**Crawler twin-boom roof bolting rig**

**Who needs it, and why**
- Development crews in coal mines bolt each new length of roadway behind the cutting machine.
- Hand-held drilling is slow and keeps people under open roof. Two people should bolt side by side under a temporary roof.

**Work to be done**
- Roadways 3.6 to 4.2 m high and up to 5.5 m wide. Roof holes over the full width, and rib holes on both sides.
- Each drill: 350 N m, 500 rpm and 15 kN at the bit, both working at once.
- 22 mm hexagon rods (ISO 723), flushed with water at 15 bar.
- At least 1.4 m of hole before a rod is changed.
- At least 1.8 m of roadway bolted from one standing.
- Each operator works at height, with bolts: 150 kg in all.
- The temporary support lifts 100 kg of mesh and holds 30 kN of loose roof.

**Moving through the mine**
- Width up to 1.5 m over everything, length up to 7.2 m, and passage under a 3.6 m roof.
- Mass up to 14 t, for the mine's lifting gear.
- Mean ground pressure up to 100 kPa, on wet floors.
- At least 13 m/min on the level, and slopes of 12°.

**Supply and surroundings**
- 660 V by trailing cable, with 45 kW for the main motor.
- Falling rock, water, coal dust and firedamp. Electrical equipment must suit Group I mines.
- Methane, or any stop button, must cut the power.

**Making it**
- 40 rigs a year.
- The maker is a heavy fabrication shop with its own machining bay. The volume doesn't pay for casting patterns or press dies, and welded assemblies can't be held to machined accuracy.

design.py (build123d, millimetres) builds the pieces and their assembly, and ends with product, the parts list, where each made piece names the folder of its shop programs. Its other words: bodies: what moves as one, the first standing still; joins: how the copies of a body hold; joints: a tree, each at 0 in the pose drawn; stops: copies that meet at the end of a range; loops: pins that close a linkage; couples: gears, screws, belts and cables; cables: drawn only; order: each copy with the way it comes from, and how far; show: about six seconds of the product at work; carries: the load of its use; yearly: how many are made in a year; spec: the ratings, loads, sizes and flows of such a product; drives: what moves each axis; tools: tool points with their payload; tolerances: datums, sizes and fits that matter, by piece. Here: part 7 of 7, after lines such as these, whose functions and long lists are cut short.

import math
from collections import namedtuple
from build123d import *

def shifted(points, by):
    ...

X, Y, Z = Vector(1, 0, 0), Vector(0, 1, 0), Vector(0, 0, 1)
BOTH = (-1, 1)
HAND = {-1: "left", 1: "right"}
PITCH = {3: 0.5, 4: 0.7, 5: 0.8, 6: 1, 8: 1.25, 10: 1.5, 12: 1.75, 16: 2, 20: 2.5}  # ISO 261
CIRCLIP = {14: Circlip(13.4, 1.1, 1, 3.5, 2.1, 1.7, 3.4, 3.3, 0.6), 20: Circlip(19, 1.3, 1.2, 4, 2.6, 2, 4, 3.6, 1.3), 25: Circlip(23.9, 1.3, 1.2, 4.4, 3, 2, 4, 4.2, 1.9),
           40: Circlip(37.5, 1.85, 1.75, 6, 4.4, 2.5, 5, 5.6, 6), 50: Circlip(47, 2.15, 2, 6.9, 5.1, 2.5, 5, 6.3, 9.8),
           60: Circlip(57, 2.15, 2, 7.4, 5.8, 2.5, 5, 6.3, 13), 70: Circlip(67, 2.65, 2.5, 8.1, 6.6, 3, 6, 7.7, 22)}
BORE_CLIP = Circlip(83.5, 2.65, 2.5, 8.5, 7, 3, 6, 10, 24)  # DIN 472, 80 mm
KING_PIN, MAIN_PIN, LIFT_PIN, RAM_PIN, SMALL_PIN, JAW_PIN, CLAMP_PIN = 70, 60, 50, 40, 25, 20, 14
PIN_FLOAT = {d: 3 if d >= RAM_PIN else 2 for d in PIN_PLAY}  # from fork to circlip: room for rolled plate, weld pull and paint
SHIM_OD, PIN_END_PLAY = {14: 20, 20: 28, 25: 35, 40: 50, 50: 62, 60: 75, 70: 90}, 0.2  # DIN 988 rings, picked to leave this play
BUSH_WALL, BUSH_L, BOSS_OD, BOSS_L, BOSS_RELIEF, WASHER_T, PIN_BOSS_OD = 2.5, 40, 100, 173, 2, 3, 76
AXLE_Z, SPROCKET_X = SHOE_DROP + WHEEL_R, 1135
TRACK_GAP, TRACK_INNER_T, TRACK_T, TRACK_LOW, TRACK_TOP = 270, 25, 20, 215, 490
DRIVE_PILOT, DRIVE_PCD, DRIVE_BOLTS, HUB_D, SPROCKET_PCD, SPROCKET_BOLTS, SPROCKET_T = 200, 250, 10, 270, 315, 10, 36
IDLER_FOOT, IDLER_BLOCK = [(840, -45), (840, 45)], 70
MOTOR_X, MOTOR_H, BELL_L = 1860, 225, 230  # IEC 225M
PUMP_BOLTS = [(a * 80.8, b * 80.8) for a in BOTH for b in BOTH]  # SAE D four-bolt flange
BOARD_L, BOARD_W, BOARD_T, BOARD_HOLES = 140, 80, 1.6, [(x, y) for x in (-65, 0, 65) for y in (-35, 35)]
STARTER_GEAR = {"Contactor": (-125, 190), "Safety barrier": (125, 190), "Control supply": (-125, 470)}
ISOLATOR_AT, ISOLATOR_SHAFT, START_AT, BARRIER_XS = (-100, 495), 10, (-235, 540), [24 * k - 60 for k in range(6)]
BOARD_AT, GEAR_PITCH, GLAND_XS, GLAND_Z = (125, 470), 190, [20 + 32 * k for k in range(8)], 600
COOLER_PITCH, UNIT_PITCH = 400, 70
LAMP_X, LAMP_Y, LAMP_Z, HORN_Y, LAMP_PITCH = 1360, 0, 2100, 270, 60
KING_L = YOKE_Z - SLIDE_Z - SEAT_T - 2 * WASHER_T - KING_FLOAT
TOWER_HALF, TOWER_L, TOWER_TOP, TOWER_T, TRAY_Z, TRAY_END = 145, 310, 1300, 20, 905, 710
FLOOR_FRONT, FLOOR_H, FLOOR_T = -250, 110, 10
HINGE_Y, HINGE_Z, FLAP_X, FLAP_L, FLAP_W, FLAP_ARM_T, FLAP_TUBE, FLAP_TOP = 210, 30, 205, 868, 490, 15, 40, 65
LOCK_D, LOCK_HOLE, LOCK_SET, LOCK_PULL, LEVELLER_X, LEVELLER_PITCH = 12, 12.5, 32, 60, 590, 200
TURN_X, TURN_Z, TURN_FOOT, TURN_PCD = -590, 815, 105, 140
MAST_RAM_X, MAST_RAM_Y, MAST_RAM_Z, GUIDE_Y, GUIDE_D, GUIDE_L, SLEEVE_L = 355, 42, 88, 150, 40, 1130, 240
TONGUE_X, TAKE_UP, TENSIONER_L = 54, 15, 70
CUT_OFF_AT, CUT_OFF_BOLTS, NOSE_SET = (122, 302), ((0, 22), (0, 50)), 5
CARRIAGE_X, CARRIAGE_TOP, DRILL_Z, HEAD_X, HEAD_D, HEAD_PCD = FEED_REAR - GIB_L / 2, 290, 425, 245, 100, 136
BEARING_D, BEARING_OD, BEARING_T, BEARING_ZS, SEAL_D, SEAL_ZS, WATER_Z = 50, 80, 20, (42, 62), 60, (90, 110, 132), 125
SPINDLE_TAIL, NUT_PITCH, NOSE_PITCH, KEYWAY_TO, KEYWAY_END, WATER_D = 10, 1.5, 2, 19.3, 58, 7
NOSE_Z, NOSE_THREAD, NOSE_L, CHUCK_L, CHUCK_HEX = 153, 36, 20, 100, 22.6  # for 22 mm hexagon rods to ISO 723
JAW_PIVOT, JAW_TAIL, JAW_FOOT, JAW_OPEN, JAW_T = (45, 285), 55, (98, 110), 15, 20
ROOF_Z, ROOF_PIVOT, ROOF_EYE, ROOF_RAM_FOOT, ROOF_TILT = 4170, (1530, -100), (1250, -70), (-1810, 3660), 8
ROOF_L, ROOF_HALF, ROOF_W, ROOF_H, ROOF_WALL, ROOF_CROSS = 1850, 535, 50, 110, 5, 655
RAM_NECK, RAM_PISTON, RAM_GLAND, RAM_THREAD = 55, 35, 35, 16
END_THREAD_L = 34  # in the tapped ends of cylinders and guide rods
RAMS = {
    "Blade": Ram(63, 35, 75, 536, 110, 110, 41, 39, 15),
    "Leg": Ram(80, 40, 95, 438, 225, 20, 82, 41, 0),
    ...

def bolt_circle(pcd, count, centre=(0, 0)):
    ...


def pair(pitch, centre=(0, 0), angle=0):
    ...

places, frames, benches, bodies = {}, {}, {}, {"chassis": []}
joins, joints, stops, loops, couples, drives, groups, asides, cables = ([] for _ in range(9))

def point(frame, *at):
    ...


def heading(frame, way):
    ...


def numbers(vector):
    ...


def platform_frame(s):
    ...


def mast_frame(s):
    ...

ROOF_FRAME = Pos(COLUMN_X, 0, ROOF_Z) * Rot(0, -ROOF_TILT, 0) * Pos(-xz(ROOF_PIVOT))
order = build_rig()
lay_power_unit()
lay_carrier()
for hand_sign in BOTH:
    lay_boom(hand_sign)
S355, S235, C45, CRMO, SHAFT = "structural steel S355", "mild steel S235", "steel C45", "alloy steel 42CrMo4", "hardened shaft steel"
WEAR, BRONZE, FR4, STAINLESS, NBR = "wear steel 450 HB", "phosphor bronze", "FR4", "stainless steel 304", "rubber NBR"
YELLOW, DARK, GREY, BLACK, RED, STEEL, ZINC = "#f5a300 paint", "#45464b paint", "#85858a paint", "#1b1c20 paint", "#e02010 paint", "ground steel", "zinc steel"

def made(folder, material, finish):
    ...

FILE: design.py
def bought(name, material, finish, grams, threads=None):
    return {"bought": name, "material": material, "finish": finish, "grams": grams, **({"threads": threads} if threads else {})}


def tapped(d, depth, way, *starts):
    return [{"male": False, "d": d, "pitch": PITCH[d], "from": numbers(Vector(p)), "to": numbers(Vector(p) + way * depth)} for p in starts]


def bought_circlip(d):
    ring = CIRCLIP[d]
    return bought(f"shaft circlip DIN 471 {d} x {ring.thickness}, groove {ring.groove} x {ring.slot}", "spring steel", "blackened spring steel", ring.grams) | {"flexible": True}


def steel_grams(outside, inside, length):
    return round(math.pi / 4 * (outside**2 - inside**2) * length * 0.00785)


def bought_shims(d):
    pack = PIN_FLOAT[d] - PIN_END_PLAY
    return bought(f"shim rings DIN 988 {d} x {SHIM_OD[d]}, a pack of {pack:g}", "steel", "blackened steel", steel_grams(SHIM_OD[d], d, pack))


def ram_name(ram):
    ends = ", bushed eyes with grease nipples" if ram.base_eye else ""
    return f"hydraulic cylinder {ram.bore}/{ram.rod} x {ram.stroke}, {ram.closed} closed, {ram.bar} bar, with holding valve set to {ram.bar} bar{ends}"


def bought_barrel(kind):
    ram = RAMS[kind]
    grams = steel_grams(ram.tube, ram.bore, ram.base + ram.stroke) + steel_grams(ram.tube, 0, 60) + steel_grams(2 * RAM_PIN, RAM_PIN, ram.base_eye)
    return bought(ram_name(ram), "steel", YELLOW, grams, None if ram.base_eye or kind == "Lower column" else tapped(RAM_THREAD, END_THREAD_L, X, (0, 0, 0)))


def bought_rod(kind):
    ram = RAMS[kind]
    grams = steel_grams(ram.rod, 0, ram.closed - ram.base) + steel_grams(ram.bore, ram.rod, RAM_PISTON) + steel_grams(2 * RAM_PIN, RAM_PIN, ram.rod_eye)
    return bought(ram_name(ram), "steel, hard chromed", "chrome", grams, None if ram.rod_eye else tapped(RAM_THREAD, END_THREAD_L, -X, (ram.closed, 0, 0)))


pieces = {
    "Frame web": made("frame_web", S355, YELLOW),
    "Frame cross plate": made("frame_cross_plate", S355, YELLOW),
    "Belly plate": made("belly_plate", S355, YELLOW),
    "Deck": made("deck", S355, YELLOW),
    "Skirt": made("skirt", S355, YELLOW),
    "Rail beam": made("rail_beam", S355, YELLOW),
    "Slide rail": made("slide_rail", S355, DARK),
    "Guide bar": made("guide_bar", S355, DARK),
    "Rail gusset": made("rail_gusset", S355, YELLOW),
    "Step plate": made("step_plate", S355, YELLOW),
    "Rear floor": made("rear_floor", S355, YELLOW),
    "Floor gusset": made("floor_gusset", S355, YELLOW),
    "Lug": made("lug", S355, YELLOW),
    "Pin stop": made("pin_stop", S355, YELLOW),
    "Pivot bush": bought("wrapped bronze bush 40 x 44 x 40, with grease pockets", "phosphor bronze", "bronze", 90),
    "Bumper": made("bumper", S355, YELLOW),
    "Bumper cap": made("bumper_cap", S355, YELLOW),
    "Housing post": made("housing_post", S355, YELLOW),
    "Tail panel": made("tail_panel", S235, YELLOW),
    "Station tray": made("station_tray", S235, YELLOW),
    "Station cheek": made("station_cheek", S235, YELLOW),
    "Station roof": made("station_roof", S235, YELLOW),
    "Mains inlet": bought("flameproof mains inlet socket for the trailing cable, 1140 V 100 A, 3 poles and earth, keyed", "brass", DARK, 4000, tapped(8, 15, Z, *pair(UNIT_PITCH))),
    "Water inlet": bought("flanged staple-lock hose socket DN25 with strainer", "stainless steel", STEEL, 1200, tapped(8, 15, Z, *pair(UNIT_PITCH))),
    "Water outlet": bought("thermostatic cooling water valve DN25, opens at 35 C, with a bleed and a staple-lock hose socket", "stainless steel", STEEL, 1300, tapped(8, 15, Z, *pair(UNIT_PITCH))),
    "Blade arm": made("blade_arm", S355, YELLOW),
    "Blade pin": made("blade_pin", CRMO, STEEL),
    "Blade lug": made("blade_lug", S355, YELLOW),
    "Blade": made("blade", S355, DARK),
    "Blade rib": made("blade_rib", S355, YELLOW),
    "Blade wing": made("blade_wing", S355, YELLOW),
    "Leg bracket": made("leg_bracket", S355, YELLOW),
    "Leg bracket web": made("leg_bracket_web", S355, YELLOW),
    "Leg plate": made("leg_plate", S355, YELLOW),
    "Leg boss": made("leg_boss", S355, YELLOW),
    "Leg foot": made("leg_foot", S355, YELLOW),
    "Leg spacer": made("leg_spacer", S355, YELLOW),
    "Track inner plate": made("track_inner_plate", S355, BLACK),
    "Track outer plate": made("track_outer_plate", S355, BLACK),
    "Track bottom plate": made("track_bottom_plate", S355, BLACK),
    "Track top plate": made("track_top_plate", S355, BLACK),
    "Drive rib": made("drive_rib", S355, BLACK),
    "Carrier seat": made("carrier_seat", S355, BLACK),
    "Idler guide": made("idler_guide", S355, BLACK),
    "Sprocket guard": made("sprocket_guard", S355, BLACK),
    "Track chain": bought("steel track chain, 40 links of 154 pitch with 300 mm triple-grouser shoes", "boron steel", "#3d302b paint", 400000),
    "Sprocket": bought("track sprocket, 20 teeth for 154 pitch", "alloy steel", BLACK, 35000),
    "Travel motor": bought("hydraulic travel drive: piston motor, planetary gearbox 50:1, spring brake 300 N m, 12 kN m", "cast iron", BLACK, 50000, tapped(16, 25, Z, *[(x, y, -TRACK_GAP / 2) for x, y in bolt_circle(DRIVE_PCD, DRIVE_BOLTS)])),
    "Travel hub": bought("hydraulic travel drive: piston motor, planetary gearbox 50:1, spring brake 300 N m, 12 kN m", "cast iron", BLACK, 55000, tapped(16, 25, -Z, *[(x, y, -SPROCKET_T / 2) for x, y in bolt_circle(SPROCKET_PCD, SPROCKET_BOLTS)])),
    "Idler": bought("track idler with yoke, recoil spring and grease tensioner", "cast steel", BLACK, 60000),
    "Idler yoke": bought("track idler with yoke, recoil spring and grease tensioner", "cast steel", BLACK, 65000, tapped(16, 30, Z, *[(x, y, TRACK_LOW + TRACK_T - AXLE_Z) for x, y in IDLER_FOOT])),
    "Roller axle": bought("sealed track roller, 96 mm tread, with end collars", "forged steel", BLACK, 7000),
    "Roller shell": bought("sealed track roller, 96 mm tread, with end collars", "forged steel", BLACK, 8000),
    "Lifting ring": bought("bolt-on lifting ring, 5 t", "forged steel", RED, 4000),
    "Shelf": made("shelf", S355, YELLOW),
    "Hood bar": made("hood_bar", S355, YELLOW),
    "Side panel": made("side_panel", S235, YELLOW),
    "Side door": made("side_door", S235, YELLOW),
    "Rating plate": made("rating_plate", STAINLESS, STEEL),
    "Hood side": made("hood_side", S235, YELLOW),
    "Hood roof": made("hood_roof", S235, YELLOW),
    "Hood fascia": made("hood_fascia", S235, YELLOW),
    "Lamp bracket": made("lamp_bracket", S235, YELLOW),
    "Hood wall": made("hood_wall", S235, YELLOW),
    "Tank floor": made("tank_floor", S235, YELLOW),
    "Tank side": made("tank_side", S235, YELLOW),
    "Gauge bar": made("gauge_bar", S235, YELLOW),
    "Tank end": made("tank_end", S235, YELLOW),
    "Tank back": made("tank_back", S235, YELLOW),
    "Tank baffle": made("tank_baffle", S235, YELLOW),
    "Tank lid": made("tank_lid", S235, YELLOW),
    "Tank pad": made("tank_pad", S235, YELLOW),
    "Tank cover": made("tank_cover", S235, YELLOW),
    "Tank gasket": made("tank_gasket", NBR, "black rubber"),
    "Suction valve": bought("flanged suction ball valve DN50 with O-ring, 150 micron strainer and lockable lever", "steel", ZINC, 4200),
    "Drain valve": bought("flanged drain ball valve DN25 with O-ring and plug", "steel", ZINC, 1900),
    "Return filter": bought("tank-top return filter, 250 L/min, 10 micron", "aluminium", DARK, 5000),
    "Filler breather": bought("filler breather with strainer", "steel", ZINC, 600),
    "Oil switch": bought("oil level and temperature switch, Ex ia I, up to 24 V, 1 NC", "brass", ZINC, 700),
    "Level gauge": bought("oil level gauge, 254 mm centres", "aluminium", DARK, 400),
    "Gauge bolt": bought("hollow bolt M12 x 35 for a level gauge, with its seals", "steel", ZINC, 35, [{"male": True, "d": 12, "pitch": PITCH[12], "from": [0, 0, -19], "to": [0, 0, -35]}]),
    "Earth lug": bought("copper cable lug M10, 25 mm2", "copper", "tin-plated steel", 20),
    "Pump motor": bought("flameproof motor IEC 225M B35, 45 kW, 1480 rpm, 660/1140 V, with thermistors", "cast iron", DARK, 300000),
    "Pump motor rotor": bought("flameproof motor IEC 225M B35, 45 kW, 1480 rpm, 660/1140 V, with thermistors", "steel", STEEL, 100000),
    "Nut M16": {"bought": "ISO4032 M16"},
    "Bell housing": bought("bell housing IEC 225 to SAE D", "cast iron", DARK, 35000, tapped(16, 20, -X, *[(0, y, z) for y, z in bolt_circle(400, 8)]) + tapped(20, 25, X, *[(-BELL_L, y, z) for y, z in PUMP_BOLTS])),
    "Coupling": bought("jaw coupling size 65, bores 60 and 44.45 with keyways", "steel", STEEL, 9000),
    "Pump": bought("load-sensing axial piston pump, 110 mL/rev, SAE D, with power limiter", "cast iron", DARK, 55000),
    "Pump shaft": bought("load-sensing axial piston pump, 110 mL/rev, SAE D, with power limiter", "steel", STEEL, 10000),
    "Valve bank": bought("load-sensing valve bank, 11 sections with hand levers and pressure limiters, 120 L/min, relief 210 bar", "cast iron", BLACK, 48000),
    "Carrier valve bank": bought("load-sensing valve bank, 13 sections with hand levers and pressure limiters (advance 120 bar, side bars 80 bar), 120 L/min, relief 210 bar", "cast iron", BLACK, 58000),
    "Oil cooler": bought("shell-and-tube oil cooler, water cooled, 15 kW", "steel", DARK, 28000),
    "Pressure filter": bought("pressure filter, 200 L/min, 250 bar, with indicator", "steel", DARK, 12000, tapped(10, 20, -Z, *pair(UNIT_PITCH))),
    "Selector valve": bought("travel or drill selector valve with pressure gauge, 250 bar", "steel", ZINC, 7000, tapped(10, 20, -Z, *pair(UNIT_PITCH))),
    "Starter box": bought("flameproof enclosure Ex d I, 550 x 600 x 625, with terminal chamber, glands, door and an isolator handle that locks the door while on", "steel", YELLOW, 230000, tapped(8, 14, -X, *[(-253, y, z) for y, z in pair(GEAR_PITCH, ISOLATOR_AT)]) + tapped(10, 20, Y, *[(x, -300, z) for x in (-255, 255) for z in (60, 348, 635)]) + tapped(8, 14, Y, *[(x, 280, z) for at in STARTER_GEAR.values() for x, z in pair(GEAR_PITCH, at)]) + tapped(3, 8, Y, *[(x, 268, z) for x, z in shifted(BOARD_HOLES, BOARD_AT)])),
    "Starter door": bought("door of the flameproof enclosure, with three sight glasses and a handle", "steel", YELLOW, 50000),
    "Sight glass": bought("door of the flameproof enclosure, with three sight glasses and a handle", "glass", "#3b4a48 plastic", 400),
    "Contactor": bought("vacuum contactor 1140 V 80 A, 24 V coil, with motor protection relay", "plastic", "grey plastic", 5000),
    "Isolator": bought("fused isolator 1140 V 100 A, 3 poles, worked from its base by a 10 mm square shaft", "plastic", "grey plastic", 3000),
    "Safety barrier": bought("intrinsically safe switch amplifier [Ex ia Ma] I, 24 V, five channels with safety relay outputs and a 12 V sensor supply", "plastic", "blue plastic", 900),
    "Control supply": bought("control power supply 660/1140 V to 24 V 6 A, fused", "steel", ZINC, 7000),
    "Stop board": made("stop_board", FR4, "green plastic"),
    "Stop button": bought("mining emergency stop station, latching mushroom head, 2 NC, Ex ia I, up to 24 V", "plastic", "red plastic", 500),
    "Lamp": bought("flameproof LED lamp Ex d I, 24 V 18 W, steel housing", "steel", "#d8dde0 paint", 6000, tapped(8, 15, Z, *pair(LAMP_PITCH))),
    "Horn": bought("flameproof warning sounder Ex d I, 24 V 6 W, steel housing, sounds for 5 s when switched on", "steel", BLACK, 4500, tapped(8, 15, Z, *pair(LAMP_PITCH))),
    "Methane sensor": bought("methane cut-off sensor, Ex ia I, 9 to 24 V, 1 NC", "stainless steel", STEEL, 1200, tapped(8, 15, Z, *pair(LAMP_PITCH))),
    "Slide base": made("slide_base", S355, YELLOW),
    "Slide packer": made("slide_packer", S355, YELLOW),
    "Slide pad": made("slide_pad", BRONZE, BRONZE),
    "Keeper block": made("keeper_block", S355, YELLOW),
    "Keeper": made("keeper", S355, YELLOW),
    "Keeper liner": made("keeper_liner", BRONZE, BRONZE),
    "Slide lug": made("slide_lug", S355, YELLOW),
    "Slide front wall": made("slide_front_wall", S355, YELLOW),
    "Slide rear wall": made("slide_rear_wall", S355, YELLOW),
    "Swing anchor": made("swing_anchor", S355, YELLOW),
    "Slide rib": made("slide_rib", S355, YELLOW),
    "Slide yoke": made("slide_yoke", S355, YELLOW),
    "Slide side": made("slide_side", S355, YELLOW),
    "Hose bulkhead": made("hose_bulkhead", S355, YELLOW),
    "King seat": made("king_seat", S355, YELLOW),
    "Slide stringer": made("slide_stringer", S355, YELLOW),
    "King boss": made("king_boss", S355, YELLOW),
    "Pivot boss": made("pivot_boss", S355, YELLOW),
    "Thrust washer": made("thrust_washer", BRONZE, BRONZE),
    "Main bush": bought("wrapped composite bush 60 x 65 x 40", "mild steel strip with sintered bronze and PTFE lining", "tin-plated steel", 147),
    "King washer": made("king_washer", BRONZE, BRONZE),
    "King bush": bought("wrapped composite bush 70 x 75 x 40", "mild steel strip with sintered bronze and PTFE lining", "tin-plated steel", 170),
    "Swing lever": made("swing_lever", S355, YELLOW),
    "Post cheek": made("post_cheek", S355, YELLOW),
    "Post doubler": made("post_doubler", S355, YELLOW),
    "Post diaphragm": made("post_diaphragm", S355, YELLOW),
    "Post front": made("post_front", S355, YELLOW),
    "Post back": made("post_back", S355, YELLOW),
    "Outer boom": made("outer_boom", S355, YELLOW),
    "Mouth frame": made("mouth_frame", S355, YELLOW),
    "Box doubler": made("box_doubler", S355, YELLOW),
    "Inner boom flange": made("inner_boom_flange", S355, YELLOW),
    "Inner boom web": made("inner_boom_web", S355, YELLOW),
    "Boom ear": made("boom_ear", S355, YELLOW),
    "Collar plate": made("collar_plate", S355, YELLOW),
    "Collar strap": made("collar_strap", S355, YELLOW),
    "Pin boss": made("pin_boss", S355, YELLOW),
    "Tip plate": made("tip_plate", S355, YELLOW),
    "Mouth pad": made("mouth_pad", BRONZE, BRONZE),
    "Tail pad": made("tail_pad", BRONZE, BRONZE),
    "Pad shim": made("pad_shim", STAINLESS, STEEL),
    "Wide mouth pad": made("wide_mouth_pad", BRONZE, BRONZE),
    "Wide tail pad": made("wide_tail_pad", BRONZE, BRONZE),
    "Wide pad shim": made("wide_pad_shim", STAINLESS, STEEL),
    "Platform cheek": made("platform_cheek", S355, YELLOW),
    "Platform front": made("platform_front", S355, YELLOW),
    "Hinge ear": made("hinge_ear", S355, YELLOW),
    "Platform edge": made("platform_edge", S355, YELLOW),
    "Platform floor": made("platform_floor", S355, YELLOW),
    "Platform belly": made("platform_belly", S355, YELLOW),
    "Post guard": made("post_guard", S355, YELLOW),
    "Platform tube": made("platform_tube", S355, YELLOW),
    "Platform back": made("platform_back", S355, YELLOW),
    "Tower front": made("tower_front", S355, YELLOW),
    "Tower side": made("tower_side", S355, YELLOW),
    "Valve tray": made("valve_tray", S355, YELLOW),
    "Self-levelling valve": bought("self-levelling valve with adjustable flow divider, 40 L/min, 250 bar", "cast iron", DARK, 5000, tapped(8, 15, Z, *pair(LEVELLER_PITCH))),
    "Thrust valve": bought("cartridge valve block: reducing valves 80 and 150 bar, two pilot-operated shut-off valves, 40 L/min, 250 bar", "steel", DARK, 7000, tapped(8, 15, Z, *pair(LEVELLER_PITCH))),
    "Tray gusset": made("tray_gusset", S355, YELLOW),
    "Console end": made("console_end", S355, YELLOW),
    "Console hood": made("console_hood", S235, YELLOW),
    "Flap arm": made("flap_arm", S355, YELLOW),
    "Flap lock pin": bought("ball lock pin 12 x 40, T handle, stainless, 62 kN double shear", "stainless steel 304", STEEL, 76),
    "Rail lock pin": bought("ball lock pin 12 x 40, T handle, stainless, 62 kN double shear", "stainless steel 304", STEEL, 76),
    "Flap bearer": made("flap_bearer", S235, YELLOW),
    "Flap rib": made("flap_rib", S235, YELLOW),
    "Flap tread": made("flap_tread", S235, YELLOW),
    "Rail socket": made("rail_socket", S235, YELLOW),
    "Rail post": made("rail_post", S355, YELLOW),
    "Rail rung": made("rail_rung", S235, YELLOW),
    "Rail hoop": made("rail_hoop", S355, YELLOW),
    "Rail plug": bought("ribbed tube plug for 30 x 5 tube", "LDPE", YELLOW, 4),
    "Tilt actuator": bought("helical hydraulic rotary actuator, flange mount, 270 degrees, 7300 N m, holds 18000 N m, with counterbalance valves", "steel", YELLOW, 75000),
    "Tilt actuator shaft": bought("helical hydraulic rotary actuator, flange mount, 270 degrees, 7300 N m, holds 18000 N m, with counterbalance valves", "steel", YELLOW, 30000),
    "Wrist disc": made("wrist_disc", S355, YELLOW),
    "Wrist web": made("wrist_web", S355, YELLOW),
    "Wrist seat": made("wrist_seat", S355, YELLOW),
    "Turn actuator": bought("helical hydraulic rotary actuator, foot mount, 180 degrees, 4400 N m, holds 10500 N m, with counterbalance valves", "steel", YELLOW, 54000),
    "Turn actuator shaft": bought("helical hydraulic rotary actuator, foot mount, 180 degrees, 4400 N m, holds 10500 N m, with counterbalance valves", "steel", YELLOW, 24000, tapped(16, 25, -Z, *bolt_circle(TURN_PCD, 8))),
    "Mast cradle": made("mast_cradle", S355, YELLOW),
    "Mast floor": made("mast_floor", S355, YELLOW),
    "Mast wall": made("mast_wall", S355, YELLOW),
    "Mast end": made("mast_end", S355, YELLOW),
    "Guide sleeve": made("guide_sleeve", S355, YELLOW),
    "Guide bush": bought("wrapped composite bush 40 x 44 x 40", "mild steel strip with sintered bronze and PTFE lining", "tin-plated steel", 80),
    "Guide rod": made("guide_rod", SHAFT, "chrome"),
    "Gib": made("gib", BRONZE, BRONZE),
    "Chain anchor": made("chain_anchor", S355, DARK),
    "Anchor block": made("anchor_block", S355, DARK),
    "Chain tensioner": bought("anchor bolt M12 for leaf chain BL 544, with its pin", "alloy steel", ZINC, 110, [{"male": True, "d": 12, "pitch": PITCH[12], "from": [0, 0, 0], "to": [0, 0, -TENSIONER_L]}]),
    "Thin nut M12": {"bought": "ISO4035 M12"},
    "Nut M12": {"bought": "ISO4032 M12"},
    "Feed flange": made("feed_flange", S355, DARK),
    "Feed web": made("feed_web", S355, DARK),
    "Feed lug": made("feed_lug", S355, DARK),
    "Feed gusset": made("feed_gusset", S355, DARK),
    "Feed cheek": made("feed_cheek", S355, DARK),
    "Feed nose": made("feed_nose", S355, GREY),
    "Hose plate": made("hose_plate", S355, GREY),
    "Feed cut-off valve": bought("plunger-operated cut-off valve, normally open, with a check valve for the return stroke, 30 L/min, 250 bar", "steel", ZINC, 1600, tapped(8, 14, Z, *CUT_OFF_BOLTS)),
    "Chain sheave": made("chain_sheave", C45, STEEL),
    "Sheave bush": bought("wrapped composite bush 25 x 28 x 25", "mild steel strip with sintered bronze and PTFE lining", "tin-plated steel", 24),
    "Carriage plate": made("carriage_plate", S355, YELLOW),
    "Head bracket": made("head_bracket", S355, YELLOW),
    "Carriage cheek": made("carriage_cheek", S355, YELLOW),
    "Spindle housing": made("spindle_housing", C45, YELLOW),
    "Spindle": made("spindle", CRMO, STEEL),
    "Chuck": made("chuck", CRMO, YELLOW),
    "Set screw": {"bought": "ISO4026 M8x20"},
    "Spindle bearing cup": bought("taper roller bearing 32010, 50 x 80 x 20", "bearing steel 100Cr6", STEEL, 120),
    "Spindle bearing cone": bought("taper roller bearing 32010, 50 x 80 x 20", "bearing steel 100Cr6", STEEL, 250),
    "Spindle nut": bought("self-locking bearing nut KM10, M50x1.5", "steel", STEEL, 150, [{"male": False, "d": BEARING_D, "pitch": 1.5, "from": [0, 0, 0], "to": [0, 0, 11]}]),
    "Spindle seal": bought("rotary shaft seal 60 x 80 x 8, pressure type, nbr", "rubber", "black rubber", 39),
    "Water seal": bought("rotary pressure seal 60 x 80 x 8 for water, fabric-backed FKM lip, stainless spring, 25 bar on a support ring", "rubber FKM", "black rubber", 45),
    "Seal support": made("seal_support", STAINLESS, STEEL),
    "Seal circlip": bought("bore circlip DIN 472 80 x 2.5, groove 83.5 x 2.65", "spring steel", "blackened spring steel", BORE_CLIP.grams),
    "Chuck seal": bought("flushing seal for 22 mm hexagon rods, 33 x 11.5, nbr", "rubber", "black rubber", 7),
    "Water valve": bought("flushing water valve, opened by the drill motor's oil pressure, 25 bar, stud M10 with thread sealant", "brass", ZINC, 250, [{"male": True, "d": 10, "pitch": PITCH[10], "from": [0, 0, 0], "to": [0, 0, -10]}]),
    "Grease nipple": bought("grease nipple M6, DIN 71412 A, straight", "zinc steel", ZINC, 3.1, [{"male": True, "d": 6, "pitch": PITCH[6], "from": [0, 0, -5.5], "to": [0, 0, 0]}]),
    "Drill motor": bought("orbital hydraulic motor 160 mL/rev, SAE A, 350 N m, 500 rpm", "cast iron", YELLOW, 9500),
    "Drill motor shaft": bought("orbital hydraulic motor 160 mL/rev, SAE A, 350 N m, 500 rpm", "steel", STEEL, 1600),
    "Clamp back": made("clamp_back", S355, YELLOW),
    "Clamp face": made("clamp_face", S355, YELLOW),
    "Clamp side": made("clamp_side", S355, YELLOW),
    "Clamp bottom": made("clamp_bottom", S355, YELLOW),
    "Prong": made("prong", S355, YELLOW),
    "Clamp jaw": made("clamp_jaw", WEAR, YELLOW),
    "Jaw spacer": made("jaw_spacer", BRONZE, BRONZE),
    "Clamp cylinder barrel": bought("hydraulic cylinder 32/16 x 18, eye and fork for 14 mm pins, 180 bar", "steel", YELLOW, 900),
    "Clamp cylinder rod": bought("hydraulic cylinder 32/16 x 18, eye and fork for 14 mm pins, 180 bar", "steel, hard chromed", "chrome", 350),
    "Advance sleeve": made("advance_sleeve", S355, YELLOW),
    "Advance beam flange": made("advance_beam_flange", S355, DARK),
    "Advance beam web": made("advance_beam_web", S355, DARK),
    "Horn plate": made("horn_plate", S355, YELLOW),
    "Outer column": made("outer_column", S355, YELLOW),
    "Column doubler": made("column_doubler", S355, YELLOW),
    "Pitch lug": made("pitch_lug", S355, YELLOW),
    "Column base": made("column_base", S355, YELLOW),
    "Column foot": made("column_foot", S355, YELLOW),
    "Middle column": made("middle_column", S355, DARK),
    "Collar face": made("collar_face", S355, YELLOW),
    "Collar side": made("collar_side", S355, YELLOW),
    "Collar ear": made("collar_ear", S355, YELLOW),
    "Middle base": made("middle_base", S355, DARK),
    "Inner column": made("inner_column", S355, DARK),
    "Head face": made("head_face", S355, YELLOW),
    "Head side": made("head_side", S355, YELLOW),
    "Column cap": made("column_cap", S355, YELLOW),
    "Head cheek": made("head_cheek", S355, YELLOW),
    "Roof spine": made("roof_spine", S355, YELLOW),
    "Roof boss": made("roof_boss", S355, YELLOW),
    "Roof bearer": made("roof_bearer", S355, YELLOW),
    "Left roof rail": made("left_roof_rail", S355, YELLOW),
    "Right roof rail": made("right_roof_rail", S355, YELLOW),
    "Roof cross bar": made("roof_cross_bar", S355, YELLOW),
    "Roof centre bar": made("roof_centre_bar", S355, YELLOW),
    "Roof gusset": made("roof_gusset", S355, YELLOW),
    "Roof sleeve": made("roof_sleeve", S355, YELLOW),
    "Tube cap": made("tube_cap", S355, YELLOW),
    "Mesh socket": made("mesh_socket", S355, YELLOW),
    "Left side bar": made("left_side_bar", S355, YELLOW),
    "Right side bar": made("right_side_bar", S355, YELLOW),
    "Side bar arm": made("side_bar_arm", S355, DARK),
    "Lamp guard back": made("lamp_guard_back", S355, YELLOW),
    "Lamp guard side": made("lamp_guard_side", S355, YELLOW),
    "Lamp guard floor": made("lamp_guard_floor", S355, YELLOW),
    "Advance cylinder barrel": bought_barrel("Advance"),
    "Advance cylinder rod": bought_rod("Advance"),
    "Blade cylinder barrel": bought_barrel("Blade"),
    "Blade cylinder rod": bought_rod("Blade"),
    "Extension cylinder barrel": bought_barrel("Extension"),
    "Extension cylinder rod": bought_rod("Extension"),
    "Feed cylinder barrel": bought_barrel("Feed"),
    "Feed cylinder rod": bought_rod("Feed"),
    "Leg cylinder barrel": bought_barrel("Leg"),
    "Leg cylinder rod": bought_rod("Leg"),
    "Levelling cylinder barrel": bought_barrel("Levelling"),
    "Levelling cylinder rod": bought_rod("Levelling"),
    "Lift cylinder barrel": bought_barrel("Lift"),
    "Lift cylinder rod": bought_rod("Lift"),
    "Lower column cylinder barrel": bought_barrel("Lower column"),
    "Lower column cylinder rod": bought_rod("Lower column"),
    "Pitch cylinder barrel": bought_barrel("Pitch"),
    "Pitch cylinder rod": bought_rod("Pitch"),
    "Roof cylinder barrel": bought_barrel("Roof"),
    "Roof cylinder rod": bought_rod("Roof"),
    "Side bar cylinder barrel": bought_barrel("Side bar"),
    "Side bar cylinder rod": bought_rod("Side bar"),
    "Slide cylinder barrel": bought_barrel("Slide"),
    "Slide cylinder rod": bought_rod("Slide"),
    "Swing cylinder barrel": bought_barrel("Swing"),
    "Swing cylinder rod": bought_rod("Swing"),
    "Telescope cylinder barrel": bought_barrel("Telescope"),
    "Telescope cylinder rod": bought_rod("Telescope"),
    "Upper column cylinder barrel": bought_barrel("Upper column"),
    "Upper column cylinder rod": bought_rod("Upper column"),
    "Cap screw M3x8": {"bought": "ISO4762 M3x8"},
    "Cap screw M5x16": {"bought": "ISO4762 M5x16"},
    "Painted cap screw M8x20": {"bought": "ISO4762 M8x20"},
    "Cap screw M8x20": {"bought": "ISO4762 M8x20"},
    "Cap screw M8x30": {"bought": "ISO4762 M8x30"},
    "Cap screw M10x25": {"bought": "ISO4762 M10x25"},
    "Cap screw M10x40": {"bought": "ISO4762 M10x40"},
    "Cap screw M10x55": {"bought": "ISO4762 M10x55"},
    "Cap screw M10x80": {"bought": "ISO4762 M10x80"},
    "Cap screw M12x30": {"bought": "ISO4762 M12x30"},
    "Cap screw M12x40": {"bought": "ISO4762 M12x40"},
    "Unpainted cap screw M16x45": {"bought": "ISO4762 M16x45"},
    "Cap screw M16x45": {"bought": "ISO4762 M16x45"},
    "Cap screw M16x60": {"bought": "ISO4762 M16x60"},
    "Cap screw M20x45": {"bought": "ISO4762 M20x45"},
    "Cap screw with thread lock M16x30": {"bought": "ISO4762 M16x30"},
    "Circlip 14": bought_circlip(14),
    "Circlip 20": bought_circlip(20),
    "Circlip 25": bought_circlip(25),
    "Circlip 40": bought_circlip(40),
    "Circlip 50": bought_circlip(50),
    "Circlip 60": bought_circlip(60),
    "Circlip 70": bought_circlip(70),
    "Shim ring 14": bought_shims(14),
    "Shim ring 20": bought_shims(20),
    "Shim ring 25": bought_shims(25),
    "Shim ring 40": bought_shims(40),
    "Shim ring 50": bought_shims(50),
    "Shim ring 60": bought_shims(60),
    "Shim ring 70": bought_shims(70),
    "Hex bolt M8x18": {"bought": "ISO4017 M8x18"},
    "Hex bolt M8x30": {"bought": "ISO4017 M8x30"},
    "Hex bolt M10x25": {"bought": "ISO4017 M10x25"},
    "Hex bolt M12x30": {"bought": "ISO4017 M12x30"},
    "Hex bolt M16x45": {"bought": "ISO4017 M16x45"},
    "Hex bolt M16x55": {"bought": "ISO4017 M16x55"},
    "Hex bolt M16x70": {"bought": "ISO4017 M16x70"},
    "Hex bolt M20x50": {"bought": "ISO4017 M20x50"},
    "Pin 14x35": made("pin_14x35", CRMO, STEEL),
    "Pin 14x85": made("pin_14x85", CRMO, STEEL),
    "Pin 20x85": made("pin_20x85", CRMO, STEEL),
    "Pin 25x36": made("pin_25x36", CRMO, STEEL),
    "Pin 25x110": made("pin_25x110", CRMO, STEEL),
    "Pin 40x80": made("pin_40x80", CRMO, STEEL),
    "Pin 40x82": made("pin_40x82", CRMO, STEEL),
    "Pin 40x119": made("pin_40x119", CRMO, STEEL),
    "Pin 40x124": made("pin_40x124", CRMO, STEEL),
    "Pin 40x140": made("pin_40x140", CRMO, STEEL),
    "Pin 40x160": made("pin_40x160", CRMO, STEEL),
    "Pin 40x230": made("pin_40x230", CRMO, STEEL),
    "Pin 50x82": made("pin_50x82", CRMO, STEEL),
    "Pin 50x322": made("pin_50x322", CRMO, STEEL),
    "Pin 60x230": made("pin_60x230", CRMO, STEEL),
    "Pin 70x405": made("pin_70x405", CRMO, STEEL),
    "Sunk screw M8x16": {"bought": "ISO10642 M8x16"},
    "Sunk screw M8x25": {"bought": "ISO10642 M8x25"},
}
pieces["Spindle"]["threads"] = [{"male": True, "d": BEARING_D, "pitch": NUT_PITCH, "from": [0, 0, SPINDLE_TAIL], "to": [0, 0, BEARING_ZS[0] - BEARING_T]},
                                {"male": True, "d": NOSE_THREAD, "pitch": NOSE_PITCH, "from": [0, 0, NOSE_Z + NOSE_L], "to": [0, 0, NOSE_Z + 4]}]
pieces["Chuck"]["threads"] = [{"male": False, "d": NOSE_THREAD, "pitch": NOSE_PITCH, "from": [0, 0, 0], "to": [0, 0, NOSE_L]}]

pieces["Seal circlip"]["flexible"] = True
for painted in ("Hex bolt M8x18", "Hex bolt M8x30", "Hex bolt M16x55", "Hex bolt M10x25", "Hex bolt M16x45", "Painted cap screw M8x20", "Cap screw M10x40", "Cap screw M12x30", "Cap screw M16x45"):
    pieces[painted]["finish"] = YELLOW  # these take the top coat with the rig


def both(**values):
    return {f"{hand} {joint.replace('_', ' ')}": value for hand in HAND.values() for joint, value in values.items()}


tools = [{"on": f"Chuck-{n}", "at": numbers(point(mast_frame(s), HEAD_X - NOSE_Z - CHUCK_L, 0, DRILL_Z)), "payload_kg": 55} for n, s in enumerate(BOTH, 1)]  # 18 m of drill rods
tools += [{"on": f"Platform edge-{n}", "at": numbers(point(platform_frame(s), FLAP_X, s * TOWER_HALF, FLOOR_H / 2)), "payload_kg": 150} for n, s in ((1, -1), (4, 1))]  # operator and bolts
tools += [{"on": "Roof cross bar-2", "at": numbers(point(ROOF_FRAME, ROOF_CROSS, 0, ROOF_H)), "payload_kg": 100}]  # mesh and strap

product = {
    "name": "Crawler twin-boom roof bolting rig",
    "yearly": 40,
    "pieces": pieces,
    "bodies": bodies,
    # Welds are fillets, their throat 0.7 of the thinner plate and 8 at most. None stands where a piece runs or a head seats: guide bars are welded on their
    #   inboard side and ends, idler guides on the face away from the block, mouth frames on the face away from the pad bolts, and the feed beam's
    #   cheeks, the inner booms' webs, the post backs, the drive ribs, the bosses and the middle base in a bevel, dressed flush. Every screw goes in with thread lock.
    "joins": joins,
    "joints": joints,
    "stops": stops,
    "loops": loops,
    "couples": couples,
    "drives": drives,
    "tools": tools,
    "carries": [{"on": [f"Flap tread-{n}"], "newtons": 1500} for n in (2, 4)] + [{"on": ["Left roof rail-1", "Right roof rail-1"], "newtons": 30000}],  # operators; the roof
    # Rails: 660 V, 52 A from the mine's gate-end box by the 38 mm trailing cable, with its earth core, to the fused 100 A isolator;
    #   24 V, 6 A from the control supply to the stop board (J1, fuse 4 A); oil, 150 L/min, which the power limiter cuts to 130 at 180 bar; flushing water at 15 bar.
    # Pump motor, 45 kW: 80 A vacuum contactor with protection relay, 32 mm cable with earth and thermistor cores. The contactor's coil: J2.
    # Stop loop, in series with the relay that feeds that coil: five carrier buttons (J10), left and right platform buttons (J8, J9), methane sensor (J11),
    #   oil switch (J12). Their 9 mm cables are intrinsically safe: they end on the safety barrier, which J4 feeds and whose contacts go to the board.
    #   Start button: J3. Lamps: J5 (canopy), J6 (roof frame). Horn: J7.
    # Carrier's valve bank, at the tail: 2 legs, 2 travel drives (whose spring brakes open with the oil), blade, advance, pitch, boom slide, and by the column
    #   bundle lower stage, upper stage, roof tilt and 2 side bars. A platform's valve bank: by the boom bundle swing, lift and telescope; levelling, mast tilt and
    #   turn; by the mast bundle extension, feed, jaws and drill motor, whose oil opens the water valve. All are worked by hand levers, so there are no encoders.
    # Thrust valve: it reduces the extension to 80 bar and the feed to 150. It lets neither advance until the column presses on the roof with 150 bar (29 kN),
    #   which steadies the narrow carrier. It shuts the extension while the feed pushes, so the drill takes over the locked top plate's load as the boom
    #   springs back, and the two together stay at 17 kN.
    # Holding, in kN m at full reach, asked by weight and 17 kN / by weight and top plate and drill in full / held at 350 bar:
    #   lift 111 / 164 / 196; levelling 32 / 49 / 60; mast tilt 12 / 15 / 18. Swing, in a wall hole: 17 kN ask 68, and it holds 72.
    # The column yields at 210 bar (41 kN). At the rails' middle that asks 26 kN m of the roof tilt and 36 of the pitch, which hold 42 and 62.
    # Each hose drawn is a twin line or a sleeved bundle, without its end fittings, clamps and edge guards
    "cables": cables,
    "order": order,
    "tolerances": {
        **{name: {"features": [{"at": [0, 0, z], "size": "H7"} for z in (BUSH_L / 2, length - BUSH_L / 2)]} for name, length in (("Pivot boss", BOSS_L), ("King boss", KING_L), ("Guide sleeve", SLEEVE_L))},
        **{name: {"features": [{"at": [0, 0, BUSH_L / 2], "size": "H7"}]} for name in ("Chain sheave", "Leg boss", "Roof boss")},
        "Spindle housing": {"features": [{"at": [0, 0, z + k * BEARING_T / 2], "size": "JS6"} for z, k in zip(BEARING_ZS, BOTH)]},
    },
    "show": [
        {"move": {"blade": 6, "support pitch": 4, "roof tilt": -ROOF_TILT, "left swing": 10, "left lift": -14, "left levelling": -14, "right swing": -8, "right lift": 14, "right levelling": 14,
                  **both(track=15, leg=15, inner_jaw=JAW_OPEN, outer_jaw=JAW_OPEN)}, "seconds": 1},
        {"move": {"blade": 0, "support pitch": 0, "roof tilt": 0, **both(leg=0, swing=0, lift=0, levelling=0, inner_jaw=0, outer_jaw=0)}, "seconds": 1},
        {"move": {"support advance": 500, "boom slide": 400, "left telescope": 200, "right telescope": 600, **both(side_bar=-450)}, "seconds": 1},
        {"move": {"lower stage": 60, "upper stage": -100, **both(side_bar=0, mast_tilt=90)}, "seconds": 0.7},
        {"move": both(mast_turn=90), "seconds": 0.7},
        {"move": both(mast_extension=800), "seconds": 0.6},
        {"move": {"pump shaft": 720, **both(feed=720, spindle=720)}, "seconds": 1.4, "steady": True},
    ],
    "spec": {
        "grams": 12000000,
        "volts": 660,
        "watts": 45000,
        "work": [{"drive": f"{hand} feed", "by": "fluid", "out": f"{hand} carriage", "travel": RAMS["Feed"].stroke, "newtons": 15000, "rated": 46500} for hand in HAND.values()],
        "loads": [{"joint": f"{hand} spindle", "newton_metres": 350} for hand in HAND.values()]
        + [{"on": f"Chuck-{n}", "newtons": 15000, "way": numbers(heading(mast_frame(s), X))} for n, s in enumerate(BOTH, 1)],
        # From the water valve through the swivel to the rod's socket; hoses and valves carry the rest, and all of the oil
        "flows": [{"of": "water", "bar": 15, "bore": 5, "in": numbers(point(mast_frame(s), HEAD_X - WATER_Z, 0, DRILL_Z + HEAD_D)),
                   "out": numbers(point(mast_frame(s), HEAD_X - NOSE_Z - CHUCK_L + 5, 0, DRILL_Z))} for s in BOTH],
    },
}
